**Background**

Workshops and laboratories keep solvent and fuel in safety cans close to the work. They need a floor-standing flammables safety cabinet that slows the heat of an outside fire, catches leaks and can be locked. Planned volume is 3,000 a year.

**Goals**

- Hold nine 19 L safety cans, each 300 mm in diameter and 430 mm high: about 170 L.
- Each level carries 159 kg, spread out. Upper levels can be moved without tools, in steps of 100 mm or less, and spills on them must reach the cabinet's floor.
- One hand opens it with 50 N or less. A push of 60 N or less shuts and latches it, even if it was locked while open.
- It locks by key, and by the user's own padlock with an 8 mm shackle. The locked handle withstands a 150 N pull.
- Doors fold back at least 170 degrees. An open door reaches no more than 600 mm into the aisle.

**Constraints**

- Closed, with all fittings, it fits a bay 1,250 mm wide, 550 mm deep and 1,850 mm high.
- Empty mass is 140 kg at most, the rating of the buyers' hand trucks.
- Buyers' fire inspectors look for three things: at least 38 mm of air between inner and outer walls, doors included; closed doors held at three points; and a liquid-tight floor with a lip at least 51 mm high.
- Two vent connections, one high and one low, take 2-inch exhaust pipe (thread G2). They can be closed when not ducted, and must not pass a flame when open.
- An earth wire with an M6 ring terminal must connect to the body.
- It stands indoors on uneven workshop floors.
- The maker is a sheet-metal fabricator that welds by hand. It will pay for press tools up to about 400 mm long, but none for whole panels.

---

**Nine cans in the bay**

The cans settle the layout. Two rows deep needs 600 mm, and the bay has 550. Four abreast needs 1,200 mm plus two walls of 41 mm, which is over 1,250. Four levels of 430 mm with three shelves pass 1,850. That leaves three abreast on three levels: the floor and two shelves. I make the body 1,090 wide, 495 deep and 1,650 high. The shelves are 956 x 350 mm, and every level has at least 449 mm of headroom.

One door across the opening would swing about 1 m into the aisle, so I use two. Each is 494.5 mm wide and 41 mm thick.

**Two skins, and what they weigh**

All walls are two steel skins 39 mm apart. I take 39 rather than 38 because a skin's thickness is lost where sheets lap. The skins are 1 mm DC01, about 11.1 m2 or 87 kg. At 1.2 mm they would weigh 17 kg more, and my estimate for the whole cabinet would go from 135 to 152 kg, over the limit. The back alone is 1.2 mm, which puts some weight behind the open doors.

Top and base are each folded on into the rail of the opening and its door stop, so the front has few seams. A folded jamb closes the gap on each side. Channel spacers tie the skins together, each with a single 1 mm web to carry heat across.

The sump is a folded tray with welded corners, 54 mm deep below its rim. The lower vent's hole starts above the rim. The inner back's foot hangs inside the tray, so drips land in it.

The sump holds 22.3 L, but three cans standing in it would leave only about 11 L, and one leaking can would overflow it. So the lowest cans stand on a grid: a corrugated 1 mm sheet, level with the rim, which takes up 0.7 L and lifts out. It is 976 mm wide, to pass between the door stops, so two 12 mm bars, welded to the sump's floor before the leak test, keep it from sliding sideways. Leaks run off at the ends of its folds. A can's 520 N rests on half of its base, and the flats span 57 mm: 520 / 35,300 x 57² / 8 / 0.167 = 36 MPa.

Shelf load goes down the inner sides into two 3 mm floor rails. With 159 kg on every level, each rail takes half of 612 kg, or 3,000 N. Over the 445 mm between feet that is 3,000 x 445 / 8 / 2,170 mm3 = 77 MPa. Each rail has two M10 weld nuts for levelling feet.

**Shelves that drain**

Four standards carry hooks at 76 mm pitch. The rear ones sit lower, so a shelf slopes back 2.5 degrees and spills fall through the 13 mm gap behind it. The shelf's end notches drop over the hooks. Lifted 20 mm and pushed 12 mm to one side, its other end clears the hooks and it tilts out. A shelf is 1.2 mm galvanised sheet with a hat-section rib under it: 1,560 N x 956 / 8 / 4,700 mm3 = 40 MPa. Without the rib the stress would be more than double.

**Doors that fold right back**

Piano hinges put the pin 3.5 mm in front of the face, so a door swings 189 degrees before it meets the cabinet's side. The price is a knuckle 6.5 mm proud.

The left door could have its own bolts, but then the user has two handles to work. Instead a strip on its inner edge overlaps the back of the right door by 13 mm, and the latched right door holds both. The left door has to be shut first.

**One paddle, three bullets**

Latching on a push calls for sprung, bevelled bullets: one up, one down, and one into the left door's edge. Each engages 9 mm. The stroke is 12 mm, which leaves 3 mm for play.

The paddle turns on an upright pin in a recessed pan. Its tongue pushes a slide. The slide draws the centre bullet's carrier and swings two bell cranks with equal 30 mm arms, which draw the rods. The springs total 28.7 N when drawn, so the free edge needs 28.7 x 19 / 66 = 8 N before friction and the paddle's own spring. I estimate 15 N in all.

If the bullets were tied rigidly to the slide, a locked slide would stop the door from latching. So the carrier and the rods' plates are slotted, and each bullet can be pushed in 14 mm on its own.

The key turns a cam into the path of the slide's tail. A padlock goes through a lug that stands out through the paddle. At 150 N on the locked paddle the tongue pushes with 150 x 66 / 18 = 550 N. That gives about 150 MPa at its 30 x 3 mm root, so the paddle is 3 mm S355.

The upper bolt weighs 3.5 N, so the rod springs give 7.4 N as fitted. The end bullets are bevelled at 30 degrees to the door's travel. The centre one has 33 degrees and a shorter land, so its bevel reaches further back and still cams in when the gap between the doors is narrow.

Pan and latch fill most of the door's gap, and a flat access cover would leave only 4 mm of air behind the latch. So the cover is a box, 36 mm deep, which leaves 39 mm. It is 176 mm wide and swings past the left door's strip with about 6 mm to spare. The body is 35 mm deeper for it, and the shelves stand that much further back.

**Vents and earth**

Each vent is a turned G2 socket through both walls, high on the right and low on the left. Three discs of 30-mesh gauze sit against a lip under a pressed-in ring, and a drum plug closes the mouth. An M6 screw with a toothed washer takes the earth wire.

**Making it**

At 3,000 a year, panels, liners, standards, shelves and the grid are laser-cut and folded. This asks for an inside radius of one thickness and reliefs at the corners, and the grid's deep folds need a gooseneck punch. The spacers, twelve to a cabinet, earn a stamping tool. The pan is drawn, with holes pierced afterwards. Latch plates are laser-cut, tumbled and zinc-plated, with 0.3 mm of play at the links' pivots and the slide's guides. Shoulder rivets are cold-headed. Bullets are stainless bar, turned and milled.

I buy the hinges, cam lock, bushes, drum plugs, gauze, weld nuts and fasteners.

The order is:

1. Weld and leak-test the sump, then build the inner box round it with standards, spacers and rails, and test the sump again.
2. Slide the box onto the base and close it with sides, top and back. Weld in the vents. Fill the sump once more to test it.
3. Weld up the doors, with the bullet guides trued on a mandrel, as their bushes leave only 0.1 mm of play. Shim the doors in the opening and weld the hinges on.
4. Wash, mask the guide bores and threads, and powder coat.
5. With the right door open, glue the bushes into the guides, then fit the latch through the access opening in its liner, and after it the handle from the front. The rods go in through their guides, the lower one with the cabinet on its back.
6. Fit gauze, plugs, earth screw, grid and shelves.

**Against the brief**

The floor brackets and the plates over the bullets' gaps, both asked for below, aren't in the model that follows yet; they hold up its release.

- Nine cans: met, three to a level taking 900 x 300 x 430 mm of 956 x 350 x 449 mm.
- 159 kg a level: met on paper for bending of shelves, grid and rails. The sheet beside the rib's end welds may bed in at first full load, and the floor with the cabinet on its feet is to be tested. The stress at those welds must be worked out before release; if it passes yield, the rib must be welded to the shelf's end walls too.
- Steps and drainage: met, 76 mm and 2.5 degrees.
- Opening pull: estimated 15 N, to be tested. It is light and gives little feel.
- Push to latch: estimated 31 to 53 N if the guides' PTFE-lined bushes run as easily as greased steel, to be tested dry. Dry steel guides would take it to about 190 N, and solvent can wash grease out, so I don't rely on grease.
- Latching while locked: met, 14 mm of free travel against the 9 needed at the nominal gaps.
- Key and padlock: met, with a 9 mm eye. Under a padlock alone the paddle still moves a little, and the bullets keep about 7 mm.
- 150 N on the locked handle: paddle met on paper; the bought lock is to be tested.
- Door swing and reach: met, 189 degrees and 521 mm.
- Bay: met, 1,103 x 512 x 1,650 mm over plugs and lug, before feet and floor brackets. The brackets must keep within the 38 mm of depth that is left.
- Mass: estimated 135 kg, before paint, feet, floor brackets and the plates over the bullets' gaps. These may add 4 kg at most, so a cabinet is to be weighed with all of them. Sheet 3% over its nominal thickness would add another 4 kg, and only 1 kg is left, so the order for sheet must cap its average thickness at 0.7% over nominal.
- Air space: met square to the walls, with 39 mm behind the latch. On the slant, the pan's corners come within about 27 mm of the liner's edge, which a strict inspector may refuse. Elsewhere it is 38 to 39 mm, crossed by the bolts, spacers, rails, fittings and the folded edges of doors and opening. To give the pan's corners 38 mm too, the access opening and its cover must grow about 14 mm at each side, and the handle move as far from the door's free edge.
- Three points: met, with three bullets, each 9 mm in.
- Lip: met, 54 mm.
- Liquid-tight floor: not shown as built. Spacers are welded to the sump after its leak test, so it must be tested again in the finished inner box, before the base hides it, and once more when the base has been welded to its rim.
- Vents: thread met; closing met, by the drum plugs; flame arrest to be tested.
- Earth: met, with an M6 screw in a weld nut.
- Uneven floor: open. The rails have their four M10 nuts, but the feet, to be packed loose, and their travel are still to be sized.

Some weak spots remain. The skins are thinner than US 18 gauge (1.21 mm), so an inspector who asks for that gauge will refuse them. The buyers have yet to be asked whether theirs do. No fire test has been made. Spring steel would soften in a long fire and let the top bolt drop, so the rod springs are of nickel alloy X-750, and a cabinet must pass a fire test with all bullets engaged. A blade can work a bullet back, so the right door still needs plates over the gaps in front of its bullets. Empty, with both doors at 90 degrees, I estimate that 120 N at the top tips the cabinet on its feet. Floor brackets must come with every cabinet and be bolted down before use: two at the back, set first, which the rear feet slide under, and one at the front that keeps them there, with feet and anchors still to be sized.

design.py (build123d, millimetres) builds the pieces and their assembly, and ends with product, the parts list, where each made piece names the folder of its shop programs. Its other words: bodies: what moves as one, the first standing still; joins: how the copies of a body hold; joints: a tree, each at 0 in the pose drawn; after: joints that move first; holds_by: the pair that keeps a setting, or hand, or load; lifts_off: kept on by its weight, or free to be pulled out; stops: copies that meet at the end of a range; followers: pushed along until they touch; springs: their two ends; order: each copy with the way it comes from, and how far; show: about six seconds of the product at work; carries: the load of its use; yearly: how many are made in a year; spec: the ratings, loads, sizes and flows of such a product. Part 1 of 2:

FILE: design.py
"""Two-door, double-walled safety cabinet for flammable liquids, 170 L, with a three-point paddle latch."""
from itertools import accumulate, pairwise
from math import asin, atan2, cos, degrees, hypot, radians, sin, sqrt, tan

from build123d import *


# Body
WIDTH, DEPTH, HEIGHT = 1090, 495, 1650
JAMB, HEAD, SILL = 42, 30, 82
SHEET, HEAVY, PLATE = 1, 1.2, 2  # skins; back, shelves and overlap strip; pan, latch and fittings
AIR = 39  # between the skins, so that 38 is left at their laps
STOP, LAP, LIP = 13, 20, 12  # door stop, outer and inner weld flanges
BEND = 2 * SHEET
DOOR_T = AIR + 2 * SHEET
Y_STOP = DOOR_T + 1  # the stops stand back, so that a door can't bind at its hinge
X_OUT, X_OPEN, Z_HEAD = WIDTH / 2, WIDTH / 2 - JAMB, HEIGHT - HEAD
X_IN, Y_IN = X_OPEN + SHEET, DEPTH - HEAVY - AIR - SHEET
Z_FLOOR, Z_ROOF, Z_SUMP = DOOR_T, HEIGHT - DOOR_T, SILL + STOP
Y_LINING, Z_LINING = Y_STOP - STOP, Z_ROOF + LIP - SHEET  # front and top edge of the inner sides
SPACER_L, FLOOR_SPACERS, DOOR_SPACERS = 340, 4, (290, 400)  # in the doors: x, and z from their middle
RAIL_W, RAIL_L, RAIL_T = 46, 485, 3
FOOT_D, FOOT_SPAN, FOOT_X = 10, 445, X_IN - RAIL_W / 2  # for levelling feet M10
EARTH = (255, 104)  # y, z

# Shelves
STANDARD_W, STANDARD_H, STANDARD_SPAN, STANDARD_Z = 50, 14, 240, 230
HOOKS, HOOK_PITCH, HOOK_FIRST, HOOK_ROOT, HOOK_TIP, HOOK_L = 16, 76, 28, 16, 4, 8
STANDARD_L = HOOKS * HOOK_PITCH
SHELF_D, SHELF_H, SHELF_PLAY, SHELF_SLOPE, SHELF_HOOKS, NOTCH = 350, 40, 2.5, 2.5, (4, 11), 8
SHELF_LIFT, SHELF_SHIFT = 20, 12  # lifted and pushed so far to one side, a shelf's other end passes the hooks, and it tilts out
SHELF_W = 2 * (X_IN - STANDARD_H - SHELF_SHIFT)
RIB_W, RIB_H = 60, 35
SHELF_Y = DEPTH - 230  # set back, clear of the latch's cover
GRID, GRID_FLATS, GRID_STOP = (976, 406, Z_SUMP - Z_FLOOR), 17, (12, 40)  # under the lowest cans

# Doors and hinges
GAP, MEET_GAP = 3, 5
KNUCKLE_D, KNUCKLE_L, KNUCKLES, HINGE_PIN, LEAF_W, LEAF_T = 6, 15, 102, 3, 25, 1.5
HINGE_X, HINGE_Y, HINGE_L = X_OPEN - KNUCKLE_D / 2, -3.5, KNUCKLES * KNUCKLE_L
DOOR_W, DOOR_H = X_OPEN - KNUCKLE_D - MEET_GAP / 2, Z_HEAD - SILL - 2 * GAP
DOOR_X, DOOR_Z = (MEET_GAP + DOOR_W) / 2, (SILL + Z_HEAD) / 2
DOOR_SWING = 180 + 2 * degrees(atan2(-HINGE_Y, X_OUT - BEND - HINGE_X))
DOOR_HOME = -degrees(asin((Y_STOP - DOOR_T) / DOOR_W))
STRIP_W, LINER_LIP, LINER_PLAY = 36, 8, 0.5
ACCESS_X, ACCESS, COVER, COVER_H, COVER_SCREWS = 114, (174, 230), (176, 270), 36, (150, 250)

# Handle: x from its middle, z into the door
HANDLE_X = 114
FLANGE, FLANGE_R, RECESS, RECESS_R = (172, 120), 14, (132, 86), 8
PAN_DEPTH, PAN_LIP_R, PAN_FLOOR_R = 25, 4, 4
PAN_CUTOUT, FLANGE_STUDS, PAN_WASHER = (145, 99), (159, 80), 1.6
SEAT_X, SEAT_W, SEAT_Z, SEAT_R = 24, 36, 13.5, 5  # the raised seat of the lock
PIVOT_X, PIVOT_Z, PIVOT_D, PIVOT_L, PIVOT_CHAMFER = -52, 12, 5, 96, 0.4
PADDLE_W, PADDLE_T, PADDLE_TIP, PADDLE_CHEEK, PADDLE_R, EAR_R = 82, 3, 14, 0, 8, 8
TONGUE_W, TONGUE_L, HEEL_L = 30, 24, 6  # lengths from the pivot; the heel swings clear of the pan's floor
LUG_X, LUG_W, LUG_T, LUG_TAB, LUG_EYE, LUG_Z, LUG_SLOT = -27, 26, 3, 16, 9, -8, (36, 5)
LOCK_X, LOCK_HEAD, LOCK_D, LOCK_FLATS, PLUG_D = 42, 24, 19, 16, 13  # standard cam lock, 19 mm hole with 16 mm flats
CAM_L, CAM_W, CAM_SQUARE = 28, 16, 7
COIL_R, COIL_WIRE, COIL_TURNS, COIL_PITCH, COIL_LEG, COIL_SPLAY = 3.5, 1, 6, 1.2, 15, 4.4
COIL_SWEEP = 360 * COIL_TURNS + 180 - 2 * COIL_SPLAY
CLIP_GROOVE, CLIP_W, CLIP_Y = 4, 0.75, RECESS[1] / 2 + PLATE + 0.5  # for E-clips DIN 6799 4

# Latch
STROKE, ENGAGE, PLAY = 12, 9, 0.3
LOST_MOTION = STROKE + 2  # each bullet can be pushed in so far on its own, so a locked door slams shut
BULLET_D, BULLET_L, BULLET_Z, BULLET_LAND, BULLET_TAP, BULLET_DRILL = 20, 30, 18, 2, 14, 18
BEVEL = 30  # to the door's travel, so that a light push cams the bullets in
CENTRE_BEVEL, CENTRE_LAND = 33, 1  # this bevel runs further back, so that it meets the left door across a narrow gap too
SLEEVE_D, SLEEVE_WALL, SLEEVE_L, SLEEVE_HOLE, BUSH_BORE = 27, 1.95, 15, 27.2, 20.1
STRIKE, STRIKE_SLOT, STRIKE_PLAY = (44, 28), (28, 22, 5), 2  # the play in front of a bullet takes up twist
STRIKE_Z = BULLET_Z - BULLET_D / 2 - STRIKE_PLAY + STRIKE_SLOT[1] / 2
LINK_X, LINK_Y, LINK_ARM, LINK_W, LINK_R, GUIDE_X = -2, 46, 30, 8, 6, (-30, 4)
LINK_TURN = degrees(asin(STROKE / 2 / LINK_ARM))  # each way from square
ROD_X, PIN_Y = LINK_X - LINK_ARM, LINK_Y + STROKE / 2
STUD_X, STUD_GRID, STUD_HEAD = -13, (74, 68), 2
PLATE_Z = PAN_DEPTH + STUD_HEAD  # the layers: latch plate; slide and links; bullet carrier and slotted plates
SLIDE_Z = PLATE_Z + PLATE + 0.1
CAM_Z = SLIDE_Z + 0.4
RIVET_HEAD, RIVET_D, RIVET_SHANK, RIVET_TAIL, RIVET_H, RIVET_GRIP = 11, 7, 5, 7.5, 1.5, 2.3
UPPER_Z = SLIDE_Z + (PLATE + RIVET_GRIP) / 2  # midway between a link and its rivet's head
SLIDE_W, TAIL_W, TAB_W, TAB_Z, PLATE_W, PLATE_END = 44, 16, 20, 8, 128, 32
CARRIER_X, CARRIER_PINS = BULLET_L - ENGAGE - MEET_GAP / 2 - HANDLE_X, [(-22, s * 14) for s in (-1, 1)]
ROD_D, ROD_THREADS, ROD_IN, ROD_START, ROD_TAB, ROD_CHAMFER = 8, (30, 16), 12, 84, 100, 0.8
BULLET_Y = DOOR_H / 2 + GAP + ENGAGE - BULLET_L
ROD_L = BULLET_Y + ROD_IN - ROD_START
SPRING_WIRE, ROD_SPRING, SLIDE_SPRING = 0.8, (12, 40), (13, 22)  # outside diameter, fitted length
BRACKET_Y = (130, BULLET_Y - ROD_SPRING[1] - PLATE)
PLATE_X = CARRIER_X + PLATE + SLIDE_SPRING[1]
TONGUE_X = PADDLE_T - EAR_R  # the face that pushes, from the pivot
REACH = (STROKE + TONGUE_X, SLIDE_Z + PLATE - PIVOT_Z)
PULL = degrees(atan2(*REACH) + asin(-TONGUE_X / hypot(*REACH)))

# Vents: z out of the wall
VENT_DROP, VENT_HEX, VENT_FLANGE, VENT_D, BUNG_D = 134, 78, 3, 66, 67
G2, G2_PITCH = 59.6, 2.309  # pipe thread G2, ISO 228
VENT_L, VENT_BORE, VENT_SEAT, VENT_LIP, VENT_MOUTH = 46, 50, 55, 3, 60.4
VENT_THREAD, VENT_RELIEF = 24, (60.4, 4)  # takes a pipe end R2 (ISO 7-1, 25.7 at most) or a stud end G2 (ISO 1179, 24)
GAUZES, GAUZE_T, RING_L, RING_TIGHT, RING_CHAMFER, GASKET_T, GASKET_SET = 3, 0.5, 6, 0.04, 0.5, 2, 1.6
Z_GAUZE = VENT_FLANGE - VENT_L + VENT_LIP

UP = (Align.CENTER, Align.CENTER, Align.MIN)
DOWN = (Align.CENTER, Align.CENTER, Align.MAX)


def folded(plane, corners, start, end, t=SHEET):
    """Sheet folded square along the corners, its thickness to their left, with an inside radius of one thickness."""
    face = [Vector(corner) for corner in corners]
    left = [(b - a).normalized().rotate(Axis.Z, 90) * t for a, b in pairwise(face)]
    back = [p + a + b for p, a, b in zip(face, [Vector(), *left], [*left, Vector()])]
    with BuildPart() as strip:
        with BuildSketch(plane.offset(start)) as section:
            Polygon(*back, *face[::-1], align=None)
            for p, q, (a, b) in zip(face[1:], back[1:], pairwise(left)):
                outer, inner = (p, q) if a.cross(b).Z > 0 else (q, p)
                fillet(section.vertices().sort_by_distance(inner)[0], t)
                fillet(section.vertices().sort_by_distance(outer)[0], 2 * t)
        extrude(amount=end - start, dir=plane.z_dir)
    return strip.part


def block(x, y, z):
    """A box between the given limits."""
    return Pos(*map(min, (x, y, z))) * Solid.make_box(*(abs(b - a) for a, b in (x, y, z)))


def tray(width, length, depth, t=SHEET):
    """A sheet on z = 0 with four walls folded up, which meet corner to corner."""
    x, y, seam = width / 2, length / 2, t + 0.2
    with BuildPart() as pan:
        add(folded(Plane.XZ, [(-x, depth), (-x, 0), (x, 0), (x, depth)], 2 * t - y, y - 2 * t, t))
        add(folded(Plane.YZ, [(-y, depth), (-y, 0), (y, 0), (y, depth)], 2 * t - x, x - 2 * t, t))
        for s in (-1, 1):
            add(block((s * x, s * (x - t)), (seam - y, y - seam), (2 * t, depth)))
            add(block((seam - x, x - seam), (s * y, s * (y - t)), (2 * t, depth)))
    return pan.part


def hat(width, height, length, t):
    """A top-hat section along y, its brims on z = 0."""
    x, brim = width / 2, width / 2 + LIP
    corners = [(brim, t), (x, t), (x, height), (-x, height), (-x, t), (-brim, t)]
    return folded(Plane.XZ, corners, -length / 2, length / 2, t)


def ring(outside, bore, length):
    with BuildPart() as part:
        Cylinder(outside / 2, length, align=UP)
        Hole(bore / 2)
    return part.part


# ---- Body

def make_right_side(hand=1):
    """Outer side, folded round the front as far as the opening."""
    with BuildPart() as side:
        add(folded(Plane.XY, [(X_OPEN, 0), (X_OUT, 0), (X_OUT, DEPTH)], 0, HEIGHT))
        with BuildSketch(Plane.YZ.offset(X_OUT)):
            with Locations((DEPTH / 2, HEIGHT - VENT_DROP if hand > 0 else VENT_DROP)):
                Circle(VENT_D / 2 + 3)
            if hand > 0:
                with Locations(EARTH):
                    Circle(6.6 / 2)
        extrude(amount=-SHEET, mode=Mode.SUBTRACT)
        if hand < 0:
            mirror(about=Plane.YZ, mode=Mode.REPLACE)
    return side.part


def make_left_side():
    return make_right_side(-1)


def make_jamb():  # closes the air gap beside a door, and stops the door
    corners = [(X_OPEN - STOP, Y_STOP), (X_OPEN, Y_STOP), (X_OPEN, SHEET), (X_OPEN + LAP, SHEET)]
    return folded(Plane.XY, corners, SILL - DOOR_Z, Z_HEAD - DOOR_Z)


def end_sheet(rail):
    """Bottom or top sheet, folded on into the rail of the opening and its door stop."""
    x, y = X_OUT - SHEET, DEPTH - HEAVY
    with BuildPart() as base:
        add(folded(Plane.XZ, [(-x, LAP), (-x, 0), (x, 0), (x, LAP)], BEND - y, -BEND))
        add(folded(Plane.YZ, [(DEPTH / 2, 0), (y, 0), (y, LAP)], BEND - x, x - BEND))
        add(folded(Plane.YZ, [(Y_STOP, rail + STOP), (Y_STOP, rail), (0, rail), (0, 0), (DEPTH / 2, 0)], -X_OPEN, X_OPEN))
        for s in (-1, 1):
            add(block((s * (X_OPEN - STOP), s * X_OPEN), (Y_STOP - SHEET, DEPTH), (LAP, rail + STOP)), mode=Mode.SUBTRACT)
        with BuildSketch(Pos(HANDLE_X + ROD_X, STRIKE_Z, rail)):
            RectangleRounded(*STRIKE_SLOT)
        extrude(amount=-SHEET, mode=Mode.SUBTRACT)
    return base.part


def make_base():
    with BuildPart() as base:
        add(end_sheet(SILL))
        with Locations((0, DEPTH / 2, SHEET)), GridLocations(2 * FOOT_X, FOOT_SPAN, 2, 2):
            Hole(FOOT_D / 2 + 3, SHEET)
    return base.part


def make_top():
    return mirror(end_sheet(HEAD), Plane.XY)


def make_back():  # its flanges lap inside the sides; its weight balances the open doors
    x, z, relief = X_OUT - SHEET, HEIGHT / 2 - 3 * LAP, 1.5 * HEAVY
    with BuildPart() as back:
        add(folded(Plane.XY, [(x, -LAP), (x, 0), (-x, 0), (-x, -LAP)], -z, z, HEAVY))
        for s in (-1, 1):
            add(block((-x, x), (-HEAVY, 0), (s * (z + relief), s * HEIGHT / 2)))
            add(block((3 * HEAVY - x, x - 3 * HEAVY), (-HEAVY, 0), (s * z, s * (z + relief))))
    return back.part


def make_inner_side():  # its foot laps on a floor rail, which takes the shelves' load
    with BuildPart() as side:
        add(block((0, SHEET), (Y_LINING, Y_IN + LIP), (HEIGHT / 2 - Z_LINING, Z_LINING - HEIGHT / 2)))
        with Locations(Plane.YZ * Pos(DEPTH / 2, HEIGHT / 2 - VENT_DROP)):
            Hole((VENT_D + PLAY) / 2)
    return side.part


def make_inner_back():  # its foot laps inside the sump
    with BuildPart() as back:
        add(folded(Plane.XY, [(-X_IN, LIP), (-X_IN, 0), (X_IN, 0), (X_IN, LIP)], Z_SUMP, Z_LINING))
        add(block((BEND - X_IN, X_IN - BEND), (0, SHEET), (Z_SUMP - LAP, Z_SUMP)))
    return back.part


def make_inner_roof():
    return tray(2 * X_IN, Y_IN - Y_STOP - SHEET, Z_LINING - Z_ROOF)


def make_sump():  # its four corners are welded shut, and it is leak-tested before it is built in
    return tray(2 * X_IN, Y_IN + SHEET - Y_STOP, Z_SUMP - Z_FLOOR + SHEET)


def make_floor_rail():  # its two nuts take levelling feet, which are packed loose with the keys and aren't drawn
    x = RAIL_W / 2
    with BuildPart() as rail:
        add(folded(Plane.XZ, [(-x, AIR), (-x, 0), (x, 0), (x, AIR)], -RAIL_L / 2, RAIL_L / 2, RAIL_T))
        with GridLocations(0, FOOT_SPAN, 1, 2):
            Hole(12.5 / 2)  # for a weld nut DIN 929 M10
    return rail.part


def make_spacer():  # bears on both skins
    return folded(Plane.XZ, [(LAP, AIR), (0, AIR), (0, 0), (LAP, 0)], -SPACER_L / 2, SPACER_L / 2)


def make_strike():
    with BuildPart() as strike:
        with BuildSketch():
            RectangleRounded(*STRIKE, 3)
            RectangleRounded(*STRIKE_SLOT, mode=Mode.SUBTRACT)
        extrude(amount=PLATE)
    return strike.part


def make_standard():  # a channel with a column of hooks on each leg; a shelf's edge stands on their flat seats
    x, gap = STANDARD_W / 2, SHELF_SHIFT + HEAVY + SHELF_PLAY
    with BuildSketch() as hook:
        Polygon((-HOOK_ROOT, 0), (-HOOK_TIP, gap + HOOK_TIP), (HOOK_L, gap + HOOK_TIP), (HOOK_L, gap), (0, gap), (0, 0), align=None)
        fillet([v for v in hook.vertices() if v.X and v.Y], 1.5)
    with BuildPart() as standard:
        add(folded(Plane.XZ, [(-x, STANDARD_H), (-x, 0), (x, 0), (x, STANDARD_H)], -STANDARD_L / 2, STANDARD_L / 2, PLATE))
        with BuildSketch(Plane.YZ.offset(-x), Plane.YZ.offset(x - PLATE)):
            with Locations([(HOOK_FIRST + i * HOOK_PITCH - STANDARD_L / 2, STANDARD_H) for i in range(HOOKS)]):
                add(hook.sketch)
        extrude(amount=PLATE, dir=(1, 0, 0))
    return standard.part


def make_shelf():  # drawn upside down; the notches lie level when it slopes
    y = SHELF_D / 2
    with BuildPart() as shelf:
        add(tray(SHELF_W, SHELF_D, SHELF_H - 2 * HEAVY, HEAVY))
        add(folded(Plane.YZ, [(LIP - y, SHELF_H), (-y, SHELF_H), (-y, 0), (y, 0), (y, SHELF_H), (y - LIP, SHELF_H)],
                   2 * HEAVY - SHELF_W / 2, SHELF_W / 2 - 2 * HEAVY, HEAVY))
        with BuildSketch(Plane.YZ):
            with Locations((0, SHELF_H - NOTCH - 2 * HEAVY)):
                with GridLocations(STANDARD_SPAN / cos(radians(SHELF_SLOPE)), 0, 2, 1):
                    Rectangle(STANDARD_W + 2 * SHELF_PLAY, 2 * NOTCH, rotation=-SHELF_SLOPE, align=(Align.CENTER, Align.MIN))
        extrude(amount=SHELF_W / 2, both=True, mode=Mode.SUBTRACT)
    return shelf.part


def make_shelf_rib():
    return hat(RIB_W, RIB_H, SHELF_W - 4 * HEAVY, HEAVY)


def make_floor_grid():  # a corrugated sheet, level with the sump's rim, which keeps the lowest cans out of a leak
    width, length, height = GRID
    corners = [((i / GRID_FLATS - 0.5) * width, j % 2 * (height - SHEET))
               for i in range(GRID_FLATS + 1) for j in (i - 1, i) if 0 <= j < GRID_FLATS]
    return folded(Plane.XZ, corners, -length / 2, length / 2)


def make_grid_stop():  # a square bar on the sump's floor, at each end of the grid
    with BuildPart() as stop:
        Box(GRID_STOP[0], GRID_STOP[1], GRID_STOP[0], align=UP)
    return stop.part


# ---- Doors: x from the middle of the door, z into the cabinet

def make_left_door():
    with BuildPart() as door:
        add(tray(DOOR_W, DOOR_H, DOOR_T))
        with BuildSketch(Plane.YZ.offset(DOOR_W / 2) * Pos(0, STRIKE_Z)):
            RectangleRounded(*STRIKE_SLOT)
        extrude(amount=-SHEET, mode=Mode.SUBTRACT)
    return door.part


def make_right_door():
    with BuildPart() as door:
        add(tray(DOOR_W, DOOR_H, DOOR_T))
        with BuildSketch(Pos(HANDLE_X - DOOR_X, 0)):
            RectangleRounded(*PAN_CUTOUT, RECESS_R + PAN_LIP_R)
            with GridLocations(*FLANGE_STUDS, 2, 2):
                Circle(6.5 / 2)  # clears the foot of an M4 weld stud
        extrude(amount=SHEET, mode=Mode.SUBTRACT)
        with Locations(Plane.YZ.offset(-DOOR_W / 2) * Pos(0, BULLET_Z)):
            Hole(SLEEVE_HOLE / 2, BEND)
        with Locations(Plane.XZ * Pos(HANDLE_X + ROD_X - DOOR_X, BULLET_Z)):
            Hole(SLEEVE_HOLE / 2)
    return door.part


def make_left_liner():  # seats on the spacers and against the door's hinge side, with play at its other three
    return tray(DOOR_W - 2 * SHEET - LINER_PLAY, DOOR_H - 2 * (SHEET + LINER_PLAY), LINER_LIP)


def make_right_liner():
    with BuildPart() as liner:
        add(make_left_liner())
        with BuildSketch(Pos(ACCESS_X - DOOR_X - LINER_PLAY / 2, 0)):
            RectangleRounded(*ACCESS, 6)
            with GridLocations(*COVER_SCREWS, 2, 2):
                Circle(5.4 / 2)  # takes an M4 clinch nut
        extrude(amount=SHEET, mode=Mode.SUBTRACT)
    return liner.part


def make_access_cover():  # a box, drawn upside down, which keeps the air space behind the latch
    x, y, brim, rim = COVER[0] / 2, ACCESS[1] / 2, COVER[1] / 2, COVER_H - SHEET
    with BuildPart() as cover:
        add(tray(COVER[0], ACCESS[1], rim - BEND))
        add(folded(Plane.YZ, [(-brim, rim), (-y, rim), (-y, 0), (y, 0), (y, rim), (brim, rim)], BEND - x, x - BEND))
        for s in (-1, 1):
            add(block((s * x, s * (x - SHEET)), (BEND - y, y - BEND), (BEND, COVER_H)))
        with GridLocations(*COVER_SCREWS, 2, 2):
            Hole(4.5 / 2)
    return cover.part


def make_overlap_strip():
    with BuildPart() as strip:
        with BuildSketch():
            RectangleRounded(STRIP_W, Z_HEAD - SILL - 2 * (STOP + GAP), 3)
        extrude(amount=HEAVY)
    return strip.part


def make_frame_leaf(hand=1):
    """One leaf of a piano hinge, about its pin; the pin comes staked in the frame leaf's last knuckle."""
    r = KNUCKLE_D / 2
    with BuildPart() as leaf:
        with BuildSketch(Plane.XY.offset(-HINGE_L / 2)):
            Circle(r)
            with Locations((hand * (r - LEAF_T / 2), LEAF_W / 2)):
                Rectangle(LEAF_T, LEAF_W)
            Circle(HINGE_PIN / 2, mode=Mode.SUBTRACT)
        extrude(amount=HINGE_L)
        with Locations((0, 0, HINGE_L / 2 - KNUCKLE_L)):
            Cylinder(HINGE_PIN / 2 + 0.1, HINGE_L, align=DOWN, mode=Mode.SUBTRACT)
        with Locations([(0, 0, hand * ((2 * i + 0.5) * KNUCKLE_L - HINGE_L / 2)) for i in range(KNUCKLES // 2)]):
            Box(KNUCKLE_D, KNUCKLE_D + 1, KNUCKLE_L + 0.2, mode=Mode.SUBTRACT)
    return leaf.part


def make_door_leaf():
    return make_frame_leaf(-1)


def make_hinge_pin():
    with BuildPart() as pin:
        Cylinder(HINGE_PIN / 2, HINGE_L)
    return pin.part


def make_bullet_guide():  # flush with the door's edge; its bore is masked, and takes a PTFE-lined bush
    return ring(SLEEVE_D, SLEEVE_D - 2 * SLEEVE_WALL, SLEEVE_L)

def make_rod_bracket():  # one steadies a rod's inner end, one seats its spring
    with BuildPart() as bracket:
        add(folded(Plane.YZ, [(0, BULLET_Z + TAB_W / 2), (0, SHEET), (TAB_W, SHEET)], -TAB_W / 2, TAB_W / 2, PLATE))
        with Locations(Plane.XZ * Pos(0, BULLET_Z)):
            Hole(ROD_D / 2 + 2 * PLAY)
    return bracket.part


# ---- Handle

def pan_form(skin):
    """All that lies in front of the pan's face (skin 0) or of its back (skin PLATE)."""
    face, floor, seat = skin - PLATE, PAN_DEPTH - PLATE + skin, SEAT_Z + skin
    inset = skin * tan(radians(22.5))
    with BuildPart() as form:
        with BuildSketch(Plane.XY.offset(face)):
            RectangleRounded(RECESS[0] + 2 * skin, RECESS[1] + 2 * skin, RECESS_R + skin)
        extrude(amount=floor - face)
        for z, spread in ((seat, -inset), (floor, floor - seat - inset)):
            with BuildSketch(Pos(SEAT_X + SEAT_W, 0, z)):
                RectangleRounded(2 * (SEAT_W + spread), SEAT_W + 2 * spread, SEAT_R + spread)
        loft(ruled=True, mode=Mode.SUBTRACT)
        for z, radius in ((seat, SEAT_R - skin), (floor, SEAT_R + skin)):
            fillet([e for e in form.edges().filter_by_position(Axis.Z, z - 0.01, z + 0.01)
                    if 0 < e.center().X < RECESS[0] / 2 - RECESS_R and abs(e.center().Y) < RECESS[1] / 2 - RECESS_R], radius)
        fillet(form.edges().group_by(Axis.Z)[-1].sort_by(Axis.X)[0], PAN_FLOOR_R + skin)
        with Locations((0, 0, face)):
            Box(FLANGE[0] + 40, FLANGE[1] + 40, 20, align=DOWN)
        fillet(form.faces().filter_by(Plane.XY).sort_by(Axis.Z)[1].inner_wires()[0].edges(), PAN_LIP_R + PLATE - skin)
    return form.part


def pan_openings():
    """Slots for the paddle's tongue and the padlock lug, and the lock's hole."""
    with BuildSketch() as openings:
        with Locations((PIVOT_X - PADDLE_T / 2, 0)):
            RectangleRounded(2 * EAR_R - PADDLE_T, TONGUE_W + 1, 0.4)
        with Locations((LUG_X, 0)):
            Rectangle(LUG_TAB + 0.2, LUG_T + 0.2)
        add(Pos(LOCK_X, 0) * lock_section(0.2))
    return openings.sketch


def lock_section(play=0):
    with BuildSketch() as section:
        Circle((LOCK_D + play) / 2)
        Rectangle(LOCK_FLATS + play, 2 * LOCK_D, mode=Mode.INTERSECT)
    return section.sketch

def make_pan():
    with BuildPart() as pan:
        with BuildSketch(Plane.XY.offset(-PLATE)):
            RectangleRounded(*FLANGE, FLANGE_R)
        extrude(amount=PAN_DEPTH + 2 * PLATE)
        add(pan_form(PLATE), mode=Mode.INTERSECT)
        add(pan_form(0), mode=Mode.SUBTRACT)
        extrude(pan_openings(), PAN_DEPTH, mode=Mode.SUBTRACT)
        with Locations(Plane.XZ * Pos(PIVOT_X, PIVOT_Z)):
            Hole((PIVOT_D + PLAY) / 2)
    return pan.part


def make_paddle():  # the corners of its heel are relieved for folding
    t, face, heel, y, ear = PADDLE_T, -PLATE, PIVOT_X - EAR_R, PADDLE_W / 2, PIVOT_Z + EAR_R
    root, inner, wall, shoulder = heel + 2 * t, y - 2 * t, face + 2 * t, PIVOT_Z + HEEL_L
    with BuildPart() as paddle:
        add(folded(Plane.XZ, [(heel, shoulder), (heel, face), (PADDLE_TIP, face)], -inner, inner, t))
        fillet(paddle.edges().filter_by(Axis.Z).group_by(Axis.X)[-1], PADDLE_R)
        add(folded(Plane.YZ, [(-y, wall + 1), (-y, face), (y, face), (y, wall + 1)], root, PADDLE_CHEEK, t))
        with BuildSketch(Plane.XZ.offset(y), Plane.XZ.offset(t - y)) as cheek:
            Polygon((root, wall), (PADDLE_CHEEK, wall), (PADDLE_CHEEK, ear), (heel, ear), (heel, wall + 1), (root, wall + 1), align=None)
            fillet(cheek.vertices().group_by(Axis.Y)[-1], EAR_R)
            fillet(cheek.vertices().group_by(Axis.X)[0].sort_by(Axis.Y)[0], 5)
            with Locations((PIVOT_X, PIVOT_Z)):
                Circle((PIVOT_D + PLAY) / 2, mode=Mode.SUBTRACT)
        extrude(amount=t, dir=(0, 1, 0))
        add(block((heel, heel + t), (-TONGUE_W / 2, TONGUE_W / 2), (shoulder, PIVOT_Z + TONGUE_L)))
        fillet(paddle.edges().filter_by(Axis.X).group_by(Axis.Z)[-1], 3)
        with BuildSketch(Pos(LUG_X, 0, face)):
            RectangleRounded(*LUG_SLOT, 1)
        extrude(amount=t, mode=Mode.SUBTRACT)
    return paddle.part


def make_padlock_lug():
    floor = PAN_DEPTH - PLATE
    with BuildPart() as lug:
        with BuildSketch(Plane.XZ) as outline:
            Polygon((-LUG_W / 2, floor), (-LUG_W / 2, LUG_Z - LUG_EYE), (LUG_W / 6, LUG_Z - LUG_EYE), (LUG_W / 2, 0),
                    (LUG_W / 2, floor), align=None)
            fillet(outline.vertices().group_by(Axis.Y)[0], PADDLE_R)
            with Locations((0, floor)):
                Rectangle(LUG_TAB, 2 * PLATE)
            with Locations((-LUG_W / 8, LUG_Z)):
                Circle(LUG_EYE / 2, mode=Mode.SUBTRACT)
        extrude(amount=LUG_T / 2, both=True)
    return lug.part


def make_pivot_pin():
    with BuildPart() as pin:
        Cylinder(PIVOT_D / 2, PIVOT_L)
        chamfer(pin.edges().filter_by(GeomType.CIRCLE), PIVOT_CHAMFER)
        with Locations((0, 0, CLIP_Y), (0, 0, -CLIP_Y - CLIP_W)):
            add(ring(2 * PIVOT_D, CLIP_GROOVE, CLIP_W), mode=Mode.SUBTRACT)
    return pin.part


def coil_path():
    """The paddle spring's wire: a leg, the coil about z, a leg."""
    height = COIL_PITCH * COIL_SWEEP / 360
    coil = Location((0, 0, -height / 2), (0, 0, COIL_SPLAY)) * Edge.make_helix(COIL_PITCH, height, COIL_R)
    legs = [Vector(s * sin(radians(COIL_SPLAY)), -cos(radians(COIL_SPLAY))) * COIL_LEG for s in (1, -1)]
    return [coil @ 0 + legs[0], coil, coil @ 1 + legs[1]]


def make_paddle_spring():
    start, coil, end = coil_path()
    with BuildPart() as spring:
        with BuildLine():
            Line(start, coil @ 0)
            add(coil)
            Line(coil @ 1, end)
        with BuildSketch(Plane(start, z_dir=coil @ 0 - start)):
            Circle(COIL_WIRE / 2)
        sweep(is_frenet=True)
    return spring.part


def make_lock_body():
    with BuildPart() as body:
        Cylinder(LOCK_HEAD / 2, 5, align=DOWN)
        chamfer(body.edges().sort_by(Axis.Z)[0], 2)
        extrude(lock_section(), CAM_Z - SEAT_Z - 0.2)
        Hole(PLUG_D / 2 + 0.05)
        Cylinder(PLUG_D / 2 + 1.05, 10, mode=Mode.SUBTRACT)
    return body.part


def make_lock_plug():
    with BuildPart() as plug:
        Cylinder(PLUG_D / 2, CAM_Z - SEAT_Z, align=UP)
        Cylinder(PLUG_D / 2 + 1, 9.9)
        with Locations((0, 0, -5)):
            Box(1.6, 8, 10, align=UP, mode=Mode.SUBTRACT)
        with Locations((0, 0, CAM_Z - SEAT_Z)):
            Box(CAM_SQUARE, CAM_SQUARE, PLATE - 0.1, align=UP)
            Hole(4 / 2, 8)
    return plug.part


def make_lock_cam():
    with BuildPart() as cam:
        with BuildSketch():
            with Locations((0, (CAM_L - CAM_W / 2) / 2)):
                SlotOverall(CAM_L + CAM_W / 2, CAM_W, rotation=90)
            Rectangle(CAM_SQUARE + 0.2, CAM_SQUARE + 0.2, mode=Mode.SUBTRACT)
        extrude(amount=PLATE)
    return cam.part


# ---- Latch, behind the handle

def make_latch_plate():  # bolted to the pan's floor; its tab seats the centre bullet's spring
    back, start = PLATE_Z + PLATE, PLATE_X + 3 * PLATE
    with BuildPart() as plate:
        with BuildSketch(Pos((start + PLATE_END) / 2, 0, PLATE_Z)):
            RectangleRounded(PLATE_END - start, PLATE_W, 6)
        extrude(amount=PLATE)
        add(folded(Plane.XZ, [(0, back), (PLATE_X, back), (PLATE_X, TAB_Z)], -SLIDE_W / 2, SLIDE_W / 2, PLATE))
        with BuildSketch(Plane.XY.offset(PLATE_Z)):
            with Locations((PIVOT_X, 0)):
                RectangleRounded(2 * EAR_R + 2, TONGUE_W + 3, 1)
            with Locations([(x, 0) for x in GUIDE_X] + [(LINK_X, s * LINK_Y) for s in (-1, 1)]):
                Circle((RIVET_SHANK + 0.1) / 2)
            with GridLocations(0, 2 * LINK_Y, 1, 2), Locations((ROD_X, 0)):
                SlotCenterToCenter(STROKE, RIVET_HEAD, rotation=90)
            with Locations([(x + STROKE / 2, y) for x, y in CARRIER_PINS]):
                SlotCenterToCenter(STROKE, RIVET_TAIL + 1.5)
            with Locations((STUD_X, 0)), GridLocations(*STUD_GRID, 2, 2):
                Circle(5.5 / 2)
        extrude(amount=PLATE, mode=Mode.SUBTRACT)
    return plate.part


def make_slide():  # the paddle pushes it, its shoulders swing the links, and the lock's cam blocks its tail
    start, shoulder, end = PIVOT_X + TONGUE_X, LINK_X - STROKE / 2 - LINK_R, LOCK_X - CAM_L - 1
    with BuildPart() as slide:
        with BuildSketch(Plane.XY.offset(SLIDE_Z)):
            with Locations(((start + shoulder) / 2, 0)):
                RectangleRounded(shoulder - start, SLIDE_W, 2)
            with Locations(((start + end) / 2, 0)):
                RectangleRounded(end - start, TAIL_W, 1)
            with Locations([(x - STROKE / 2, 0) for x in GUIDE_X]):
                SlotOverall(STROKE + RIVET_D, RIVET_D + PLAY, mode=Mode.SUBTRACT)
            with Locations(CARRIER_PINS):
                Circle((RIVET_SHANK + 0.1) / 2, mode=Mode.SUBTRACT)
        extrude(amount=PLATE)
    return slide.part


def make_bullet_carrier():  # rides on the slide's two pins, clear of tongue and guide rivets; its fork holds the links' toes down
    back, heel, window = UPPER_Z + PLATE, PIVOT_X - EAR_R - LOST_MOTION - 1, LOST_MOTION + 2 * PADDLE_T + 1
    start, end = heel - 8, LOCK_X - CAM_L - LOST_MOTION - 2
    with BuildPart() as carrier:
        add(folded(Plane.XZ, [(start, back), (CARRIER_X, back), (CARRIER_X, TAB_Z)], -TAB_W / 2, TAB_W / 2, PLATE))
        with BuildSketch(Plane.XY.offset(UPPER_Z)):
            with Locations(((start + end) / 2, 0)):
                RectangleRounded(end - start, SLIDE_W, 2)
            with Locations((heel + window / 2, 0)):
                RectangleRounded(window, TONGUE_W + 3, 1, mode=Mode.SUBTRACT)
            with Locations([(x - LOST_MOTION / 2, y) for x, y in CARRIER_PINS]):
                SlotOverall(LOST_MOTION + RIVET_D, RIVET_D + PLAY, mode=Mode.SUBTRACT)
            with Locations([(x - LOST_MOTION / 2, 0) for x in GUIDE_X]):
                SlotCenterToCenter(LOST_MOTION, RIVET_HEAD + 2, mode=Mode.SUBTRACT)
        extrude(amount=PLATE)
        with Locations(Plane.YZ.offset(CARRIER_X) * Pos(0, BULLET_Z)):
            Hole(6.6 / 2, 2 * PLATE)
    return carrier.part


def make_link():  # a bell crank: the slide pushes its toe, its pin draws a rod
    toe, pin = (0, -LINK_ARM), (-LINK_ARM, 0)
    with BuildPart() as link:
        with BuildSketch():
            Polygon((LINK_W / 2, -LINK_ARM), (LINK_W / 2, LINK_W / 2), (-LINK_ARM, LINK_W / 2), (-LINK_ARM, -LINK_W / 2),
                    (-LINK_W / 2, -2 * LINK_W), (-LINK_W / 2, -LINK_ARM), align=None)
            Circle(LINK_W)
            with Locations(toe, pin):
                Circle(LINK_R)
            Circle((RIVET_D + PLAY) / 2, mode=Mode.SUBTRACT)
            with Locations(pin):
                Circle((RIVET_SHANK + 0.1) / 2, mode=Mode.SUBTRACT)
        extrude(amount=PLATE)
    return link.part


def make_slotted_plate():  # two nuts clamp it on its rod and set the reach; the slot lets the rod run in past the link's pin
    back = UPPER_Z + PLATE
    with BuildPart() as plate:
        add(folded(Plane.YZ, [(ROD_TAB, TAB_Z), (ROD_TAB, back), (PIN_Y - TAB_W / 2, back)], -TAB_W / 2, TAB_W / 2, PLATE))
        fillet(plate.edges().filter_by(Axis.Z).group_by(Axis.Y)[0], 5)
        with BuildSketch(Pos(0, PIN_Y + LOST_MOTION / 2, UPPER_Z)):
            RectangleRounded(RIVET_D + 1.5, RIVET_D + LOST_MOTION, 2)
        extrude(amount=PLATE, mode=Mode.SUBTRACT)
        with Locations(Plane.XZ.offset(-ROD_TAB) * Pos(0, BULLET_Z)):
            Hole(8.5 / 2)
    return plate.part


def make_shoulder_rivet():  # as set
    with BuildPart() as rivet:
        Cylinder(RIVET_HEAD / 2, RIVET_H, align=DOWN)
        fillet(rivet.edges().sort_by(Axis.Z)[0], 0.4)
        Cylinder(RIVET_D / 2, RIVET_GRIP, align=UP)
        Cylinder(RIVET_SHANK / 2, RIVET_GRIP + PLATE, align=UP)
        with Locations((0, 0, RIVET_GRIP + PLATE)):
            Cylinder(RIVET_TAIL / 2, RIVET_H, align=UP)
    return rivet.part


def make_rod():  # M8 at both ends
    with BuildPart() as rod:
        Cylinder(ROD_D / 2, ROD_L, align=UP)
        chamfer(rod.edges().filter_by(GeomType.CIRCLE), ROD_CHAMFER)
    return rod.part


def make_bullet(thread=ROD_D, core=6.8, bevel=BEVEL, land=BULLET_LAND):  # along z, bevelled toward +y
    r = BULLET_D / 2
    with BuildPart() as bullet:
        with BuildSketch(Plane.XZ):
            Polygon((thread / 2, 0), (r, 0), (r, BULLET_L), (0, BULLET_L), (0, BULLET_DRILL + core / 2 * tan(radians(20))),
                    (core / 2, BULLET_DRILL), (core / 2, BULLET_TAP), (thread / 2, BULLET_TAP), align=None)
        revolve()
        split(bisect_by=Plane((0, land - r, BULLET_L), z_dir=(0, tan(radians(bevel)), 1)), keep=Keep.BOTTOM)
    return bullet.part


def make_centre_bullet():
    return make_bullet(6, 5, CENTRE_BEVEL, CENTRE_LAND)


def make_rod_spring(size=ROD_SPRING):
    return ring(size[0], size[0] - 2 * SPRING_WIRE, size[1])


def make_slide_spring():
    return make_rod_spring(SLIDE_SPRING)


# ---- Vents

def make_vent_flange():
    with BuildPart() as flange:
        with BuildSketch() as outline:
            RegularPolygon(VENT_HEX / 2, 6, major_radius=False)
            fillet(outline.vertices(), 2)
            Circle((VENT_D + PLAY) / 2, mode=Mode.SUBTRACT)
        extrude(amount=VENT_FLANGE)
    return flange.part


def make_vent_tube():  # G2 socket, with a lip for the flame arrester
    with BuildPart() as tube:
        Cylinder(VENT_D / 2, VENT_L, align=DOWN)
        Hole(VENT_BORE / 2)
        Hole(VENT_SEAT / 2, VENT_L - VENT_LIP)
        CounterSinkHole(G2 / 2, VENT_MOUTH / 2, VENT_THREAD, 90)
        with Locations((0, 0, -VENT_THREAD)):
            Cylinder(VENT_RELIEF[0] / 2, VENT_RELIEF[1], align=DOWN, mode=Mode.SUBTRACT)
    return tube.part


def make_retaining_ring():  # knurled
    with BuildPart() as retainer:
        add(ring(VENT_SEAT + RING_TIGHT, VENT_BORE, RING_L))
        chamfer(retainer.faces().sort_by(Axis.Z)[0].outer_wire().edges(), RING_CHAMFER)
    return retainer.part


def make_gauze():  # drawn far coarser than its 30 wires an inch
    with BuildPart() as gauze:
        with BuildSketch():
            Circle(VENT_SEAT / 2 - 0.2)
            with Locations([p for p in GridLocations(4, 4, 12, 12) if p.position.length < VENT_BORE / 2 - 2]):
                Rectangle(3, 3, mode=Mode.SUBTRACT)
        extrude(amount=GAUZE_T)
    return gauze.part


def make_bung():  # G2 drum plug, cupped, with two lugs for the bung key
    with BuildPart() as bung:
        Cylinder(BUNG_D / 2, 2, align=UP)
        fillet(bung.edges().sort_by(Axis.Z)[-1], 1.5)
        Cylinder(G2 / 2, 15, align=DOWN)
        with Locations((0, 0, 2)):
            Hole(G2 / 2 - 3, 15)
        with Locations(Location((0, 0, -13), (0, 0, 45))), PolarLocations(20, 2):
            Box(15, 9, 11, align=UP)
    return bung.part


# ---- Standard parts

def make_nut(d, flats, height):
    with BuildPart() as nut:
        with BuildSketch():
            RegularPolygon(flats / 2, 6, major_radius=False)
            Circle(d / 2, mode=Mode.SUBTRACT)
        extrude(amount=height)
    return nut.part


def make_screw(d, length, head, height, drive=None):
    with BuildPart() as screw:
        with BuildSketch():
            RegularPolygon(head / 2, 6, major_radius=False) if drive == "hexagon" else Circle(head / 2)
        extrude(amount=height)
        if drive == "cross":
            fillet(screw.edges().sort_by(Axis.Z)[-1], height / 2)
        Cylinder(d / 2, length, align=DOWN)
        with BuildSketch(Plane.XY.offset(height), mode=Mode.PRIVATE) as recess:
            if drive == "socket":
                RegularPolygon((d - 1) / 2, 6, major_radius=False)
            else:
                Rectangle(d, d / 4)
                Rectangle(d / 4, d)
        if drive in ("socket", "cross"):
            extrude(recess.sketch, -height / 2, mode=Mode.SUBTRACT)
    return screw.part


def make_nyloc(d, flats, height, total):
    """A nut with a nylon insert."""
    with BuildPart() as nut:
        add(make_nut(d, flats, height))
        add(ring(flats - 0.5, d, total))
    return nut.part


def make_earth_nut():
    with BuildPart() as nut:
        add(ring(20, 6, 1))
        add(ring(9, 6, 6.5))
    return nut.part


def make_clinch_nut():
    with BuildPart() as nut:
        Cylinder(7.9 / 2, 2, align=UP)
        Cylinder(5.4 / 2, 0.9, align=DOWN)
        Hole(4 / 2)
    return nut.part


def make_clip():
    with BuildPart() as clip:
        add(ring(9, CLIP_GROOVE, 0.7))
        Box(9, 3.4, 2, align=(Align.MIN, Align.CENTER, Align.CENTER), mode=Mode.SUBTRACT)
    return clip.part


if __name__ == "__main__":
    def facing(origin, x, z):
        return Plane(origin, x_dir=x, z_dir=z).location

    X, Y, Z = Vector(1, 0, 0), Vector(0, 1, 0), Vector(0, 0, 1)
    HANDS = (1, -1)  # right, left
    left, right = (facing((s * DOOR_X, 0, DOOR_Z), X, Y) for s in (-1, 1))
    inside = Pos(0, 0, DOOR_T) * Rot(180, 0, 0)
    handle = facing((HANDLE_X, 0, DOOR_Z), X, Y)
    lock = handle * Pos(LOCK_X, 0, SEAT_Z)
    pivot = handle * Pos(PIVOT_X, 0, PIVOT_Z) * Rot(-90, 0, 0)
    rods = [handle * Pos(ROD_X, 0) * Rot(0, 0, turn) for turn in (180, 0)]  # upper, lower
    bolts = [rod * Pos(0, 0, BULLET_Z) * Rot(-90, 0, 180) for rod in rods]
    centre = facing((HANDLE_X + CARRIER_X, BULLET_Z, DOOR_Z), Z, -X)
    guides = [*[place * Pos(0, 0, DOOR_H / 2 - SLEEVE_L) for place in bolts], facing((MEET_GAP / 2, BULLET_Z, DOOR_Z), Z, X)]
    rails = [Pos(s * FOOT_X, DEPTH / 2, SHEET) for s in HANDS]
    hinges = [Location((s * HINGE_X, HINGE_Y, DOOR_Z), (0, 90 - 90 * s, 0)) for s in HANDS]
    vents = [facing((s * X_OUT, DEPTH / 2, HEIGHT / 2 + s * (HEIGHT / 2 - VENT_DROP)), Z, s * X) for s in HANDS]
    earth = facing((X_OUT, *EARTH), Z, X)
    studs = [handle * Pos(STUD_X, 0) * p for p in GridLocations(*STUD_GRID, 2, 2)]
    flange_studs = [handle * p for p in GridLocations(*FLANGE_STUDS, 2, 2)]
    covers = [facing((ACCESS_X, DOOR_T, DOOR_Z), X, Y) * p for p in GridLocations(*COVER_SCREWS, 2, 2)]
    links = [handle * Pos(LINK_X, s * LINK_Y, SLIDE_Z + PLATE / 2) * Rot(90 - 90 * s, 0, 0) * Rot(0, 0, -LINK_TURN) for s in (-1, 1)]
    rivets = [*[(x, 0, PLATE_Z) for x in GUIDE_X], *[(LINK_X, s * LINK_Y, PLATE_Z) for s in (-1, 1)],
              *[(LINK_X - LINK_ARM * cos(radians(LINK_TURN)), s * PIN_Y, SLIDE_Z) for s in (-1, 1)],
              *[(x, y, SLIDE_Z) for x, y in CARRIER_PINS]]
    slope = tan(radians(SHELF_SLOPE))
    standards = [facing((s * X_IN, SHELF_Y + y, STANDARD_Z + STANDARD_L / 2 - y * slope), -s * Y, -s * X)
                 for s in HANDS for y in (-STANDARD_SPAN / 2, STANDARD_SPAN / 2)]
    shelves = [Location((0, SHELF_Y, STANDARD_Z + HOOK_FIRST + i * HOOK_PITCH), (-SHELF_SLOPE, 0, 0)) * Rot(0, 180, 0)
               * Pos(0, 0, NOTCH + 2 * HEAVY - SHELF_H) for i in SHELF_HOOKS]
    spacers = [*[Location((p.position.X, DEPTH / 2, SHEET), (0, 0, 180 * (p.position.X > 0)))
                 for p in GridLocations(2 * (X_IN - RAIL_W) / (FLOOR_SPACERS + 1), 0, FLOOR_SPACERS, 1)],
               *[facing((s * (X_IN + SHEET), DEPTH / 2, HEIGHT / 2), Z, s * X) for s in HANDS],
               *[facing((0, Y_IN + SHEET, i * HEIGHT / 3), Z, Y) for i in (1, 2)],
               *[facing((s * DOOR_SPACERS[0], SHEET, DOOR_Z + k * DOOR_SPACERS[1]), k * Z, Y) for s in HANDS for k in (1, -1)]]

    inner_side, spacer, strike, standard = make_inner_side(), make_spacer(), make_strike(), make_standard()
    shelf, rib, frame_leaf, door_leaf = make_shelf(), make_shelf_rib(), make_frame_leaf(), make_door_leaf()

    gauze, rivet, link, bullet = make_gauze(), make_shoulder_rivet(), make_link(), make_bullet()

    assembly = Compound(children=[
        Pos() * make_base(),  # Base-1
        Pos(0, 0, HEIGHT) * make_top(),  # Top-1
        Pos() * make_right_side(),  # Right side-1
        Pos() * make_left_side(),  # Left side-1
        *[Location((0, 0, DOOR_Z), (0, 90 - 90 * s, 0)) * make_jamb() for s in HANDS],  # Jamb
        Pos(0, DEPTH, HEIGHT / 2) * make_back(),  # Back-1
        *[Location((s * X_IN, 0, HEIGHT / 2), (0, 90 - 90 * s, 0)) * inner_side for s in HANDS],  # Inner side
        Pos(0, Y_IN, 0) * make_inner_back(),  # Inner back-1
        Pos(0, (Y_STOP + SHEET + Y_IN) / 2, Z_ROOF) * make_inner_roof(),  # Inner roof-1
        Pos(0, (Y_STOP + Y_IN + 3 * SHEET) / 2, Z_FLOOR - SHEET) * make_sump(),  # Sump-1
        *[place * make_floor_rail() for place in rails],  # Floor rail
        *[place * Pos(0, k * FOOT_SPAN / 2, RAIL_T) * make_nut(FOOT_D, 17, 8) for place in rails for k in (-1, 1)],  # Foot nut
        *[place * spacer for place in spacers],  # Spacer
        *[place * standard for place in standards],  # Standard
        *[place * shelf for place in shelves],  # Shelf
        *[place * Location((0, 0, HEAVY), (0, 0, 90)) * rib for place in shelves],  # Shelf rib
        Pos(0, (Y_STOP + Y_IN) / 2 + SHEET, Z_FLOOR) * make_floor_grid(),  # Floor grid-1
        *[Pos(s * (X_IN - BEND - GRID_STOP[0] / 2), (Y_STOP + Y_IN) / 2 + SHEET, Z_FLOOR) * make_grid_stop() for s in HANDS],  # Grid stop

        *[Pos(HANDLE_X + ROD_X, STRIKE_Z, z) * strike for z in (Z_HEAD + SHEET, SILL - SHEET - PLATE)],  # Strike
        facing((-MEET_GAP / 2 - SHEET, STRIKE_Z, DOOR_Z), Z, -X) * strike,  # Strike-3
        right * make_right_door(),  # Right door-1
        left * make_left_door(),  # Left door-1
        right * Pos(LINER_PLAY / 2, 0) * inside * make_right_liner(),  # Right liner-1
        left * Pos(-LINER_PLAY / 2, 0) * inside * make_left_liner(),  # Left liner-1
        facing((-MEET_GAP / 2, DOOR_T, DOOR_Z), X, Y) * make_overlap_strip(),  # Overlap strip-1
        *[place * frame_leaf for place in hinges],  # Frame leaf
        *[place * door_leaf for place in hinges],  # Door leaf
        *[place * make_hinge_pin() for place in hinges],  # Hinge pin
        *[place * make_bullet_guide() for place in guides],  # Bullet guide
        *[place * ring(SLEEVE_D - 2 * SLEEVE_WALL, BUSH_BORE, SLEEVE_L) for place in guides],  # Bullet bush
        *[place * Pos(0, y) * make_rod_bracket() for place in rods for y in BRACKET_Y],  # Rod bracket
        facing((ACCESS_X, DOOR_T + COVER_H, DOOR_Z), X, -Y) * make_access_cover(),  # Access cover-1
        *[place * Location((0, 0, -SHEET), (180, 0, 0)) * make_clinch_nut() for place in covers],  # Clinch nut
        *[place * Pos(0, 0, SHEET) * make_screw(4, 6, 8, 3.1, "cross") for place in covers],  # Cover screw
        handle * make_pan(),  # Pan-1
        handle * Pos(LUG_X, 0) * make_padlock_lug(),  # Padlock lug-1
        handle * make_paddle(),  # Paddle-1
        pivot * make_pivot_pin(),  # Pivot pin-1
        *[pivot * Rot(turn, 0, 0) * Pos(0, 0, CLIP_Y) * make_clip() for turn in (180, 0)],  # Clip
        pivot * make_paddle_spring(),  # Paddle spring-1
        *[place * Location((0, 0, PLATE_Z), (180, 0, 0)) * make_screw(5, 10, 10, STUD_HEAD) for place in studs],  # Weld screw
        *[place * Pos(0, 0, PLATE_Z + PLATE) * make_nyloc(5, 8, 4.7, 6.2) for place in studs],  # Plate nut
        *[place * Location((0, 0, 0.8), (180, 0, 0)) * make_screw(4, 9.2, 5.5, 0.8) for place in flange_studs],  # Weld stud
        *[place * Pos(0, 0, SHEET) * ring(12, 4.3, PAN_WASHER) for place in flange_studs],  # Pan washer
        *[place * Pos(0, 0, SHEET + PAN_WASHER) * make_nyloc(4, 7, 3.2, 5) for place in flange_studs],  # Pan nut
        lock * make_lock_body(),  # Lock body-1
        lock * make_lock_plug(),  # Lock plug-1
        lock * Pos(0, 0, PLATE) * make_nut(LOCK_D, 22, 4),  # Lock nut-1
        handle * Pos(LOCK_X, 0, CAM_Z) * make_lock_cam(),  # Lock cam-1
        handle * Pos(LOCK_X, 0, CAM_Z + PLATE) * ring(9, 4.3, 0.8),  # Cam washer-1
        handle * Pos(LOCK_X, 0, CAM_Z + PLATE + 0.8) * make_screw(4, 8, 8, 3.1, "cross"),  # Cam screw-1
        handle * make_latch_plate(),  # Latch plate-1
        handle * make_slide(),  # Slide-1
        handle * make_bullet_carrier(),  # Bullet carrier-1
        *[place * Pos(0, 0, -PLATE / 2) * link for place in links],  # Link
        *[handle * Location((x, y, z + PLATE + RIVET_GRIP), (180, 0, 0)) * rivet for x, y, z in rivets],  # Shoulder rivet
        *[place * make_slotted_plate() for place in rods],  # Slotted plate
        *[place * Pos(0, 0, ROD_START) * make_rod() for place in bolts],  # Rod
        *[place * Pos(0, 0, ROD_TAB) * make_nut(ROD_D, 13, 6.8) for place in bolts],  # Rod nut
        *[place * Location((0, 0, ROD_TAB - PLATE), (180, 0, 0)) * make_nyloc(ROD_D, 13, 6.8, 9.2) for place in bolts],  # Rod locknut
        *[place * Pos(0, 0, BULLET_Y) * bullet for place in bolts],  # Bullet
        *[place * Pos(0, 0, BULLET_Y - ROD_SPRING[1]) * make_rod_spring() for place in bolts],  # Rod spring
        centre * make_centre_bullet(),  # Centre bullet-1
        centre * Location((0, 0, -PLATE), (180, 0, 0)) * make_screw(6, 12, 10, 6, "socket"),  # Bullet screw-1
        centre * Pos(0, 0, -PLATE - SLIDE_SPRING[1]) * make_slide_spring(),  # Slide spring-1
        *[place * make_vent_flange() for place in vents],  # Vent flange
        *[place * Pos(0, 0, VENT_FLANGE) * make_vent_tube() for place in vents],  # Vent tube
        *[place * Location((0, 0, Z_GAUZE + i * GAUZE_T), (0, 0, 30 * i)) * gauze for place in vents for i in range(GAUZES)],  # Gauze
        *[place * Pos(0, 0, Z_GAUZE + GAUZES * GAUZE_T) * make_retaining_ring() for place in vents],  # Retaining ring
        *[place * Pos(0, 0, VENT_FLANGE + GASKET_SET - GASKET_T) * ring(VENT_D, G2, GASKET_T) for place in vents],  # Bung gasket
        *[place * Pos(0, 0, VENT_FLANGE + GASKET_SET) * make_bung() for place in vents],  # Bung
        earth * Location((0, 0, -SHEET), (180, 0, 0)) * make_earth_nut(),  # Earth nut-1
        earth * ring(14, 6.4, 1.3),  # Earth washer-1
        earth * Pos(0, 0, 1.3) * make_screw(6, 12, 10, 4, "hexagon"),  # Earth screw-1
    ])

YELLOW, BLACK, ZINC = "#fdbb02 paint", "black paint", "zinc steel"


def made(material, finish, *names, **more):
    return {n: {"folder": n.lower().replace(" ", "_"), "material": material, "finish": finish, **more} for n in names}


def bought(name, finish=ZINC, material="steel", **more):
    return {"bought": name, "finish": finish, "material": material, **more}


def thread(male, d, pitch, start, end):
    return {"male": male, "d": d, "pitch": pitch, "from": [0, 0, start], "to": [0, 0, end]}


def copies(name, *numbers):
    return [f"{name}-{n}" for n in numbers]


def welds(name, *others):
    return [[name, other, "weld"] for other in others]


def put(names, way=None, travel=None, **more):
    step = {"put": [names] if isinstance(names, str) else names, **more}
    return {**step, "from": way, "travel": travel} if way else step


def in_door(x, up, depth):
    return [HANDLE_X + x, depth, DOOR_Z + up]


RIGHT, LEFT, REAR, FRONT, ABOVE, BELOW = [1, 0, 0], [-1, 0, 0], [0, 1, 0], [0, -1, 0], [0, 0, 1], [0, 0, -1]
ENDS = (("upper", 1, 1), ("lower", 2, -1))
WALLS = ((1, RIGHT), (2, LEFT))
FLOOR, SIDE, BACK, IN_RIGHT, IN_LEFT = (copies("Spacer", *range(a + 1, b + 1)) for a, b in pairwise(accumulate((0, FLOOR_SPACERS, 2, 2, 2, 2))))
RODS = {n: [f"Rod-{n}", f"Slotted plate-{n}", f"Bullet-{n}", f"Rod nut-{n}", f"Rod locknut-{n}"] for n in (1, 2)}
CENTRE_BOLT = ["Bullet carrier-1", "Centre bullet-1", "Bullet screw-1"]
GUIDES = copies("Bullet guide", 1, 2, 3) + copies("Rod bracket", 1, 2, 3, 4)
HINGES = {n: [f"Frame leaf-{n}", f"Door leaf-{n}", f"Hinge pin-{n}"] for n in (1, 2)}
DRAWN = {**{name: [STROKE, 0, 0] for name in CENTRE_BOLT}, **{name: [0, 0, -s * STROKE] for _, n, s in ENDS for name in RODS[n]}}
LEG_TIPS = [in_door(PIVOT_X + p.X, -p.Z, PIVOT_Z - p.Y) for p in coil_path()[::2]]

product = {
    "name": "Safety cabinet for flammable liquids, 170 L",
    "yearly": 3000,
    "pieces": {
        **made("steel DC01", YELLOW, "Base", "Top", "Right side", "Left side", "Jamb", "Back", "Inner side", "Inner back",
               "Inner roof", "Sump", "Spacer", "Standard", "Strike", "Right door", "Left door", "Right liner",
               "Left liner", "Overlap strip", "Rod bracket", "Access cover"),
        **made("galvanised steel DX51D", ZINC, "Shelf", "Shelf rib", "Floor grid"),
        **made("steel DC01", BLACK, "Pan"),
        **made("structural steel S355", BLACK, "Paddle"),  # S355MC, the cold-forming grade, which bends at one thickness
        **made("mild steel S235", BLACK, "Padlock lug"),
        **made("mild steel S235", ZINC, "Latch plate", "Slide", "Bullet carrier", "Link", "Slotted plate", "Lock cam", "Retaining ring"),
        **made("mild steel S235", ZINC, "Rod", threads=[thread(True, ROD_D, 1.25, 0, ROD_THREADS[0]),
                                                        thread(True, ROD_D, 1.25, ROD_L, ROD_L - ROD_THREADS[1])]),
        **made("cold-heading steel C10C", ZINC, "Shoulder rivet", set=True),
        **made("stainless steel 303", "stainless steel", "Pivot pin", "Centre bullet"),
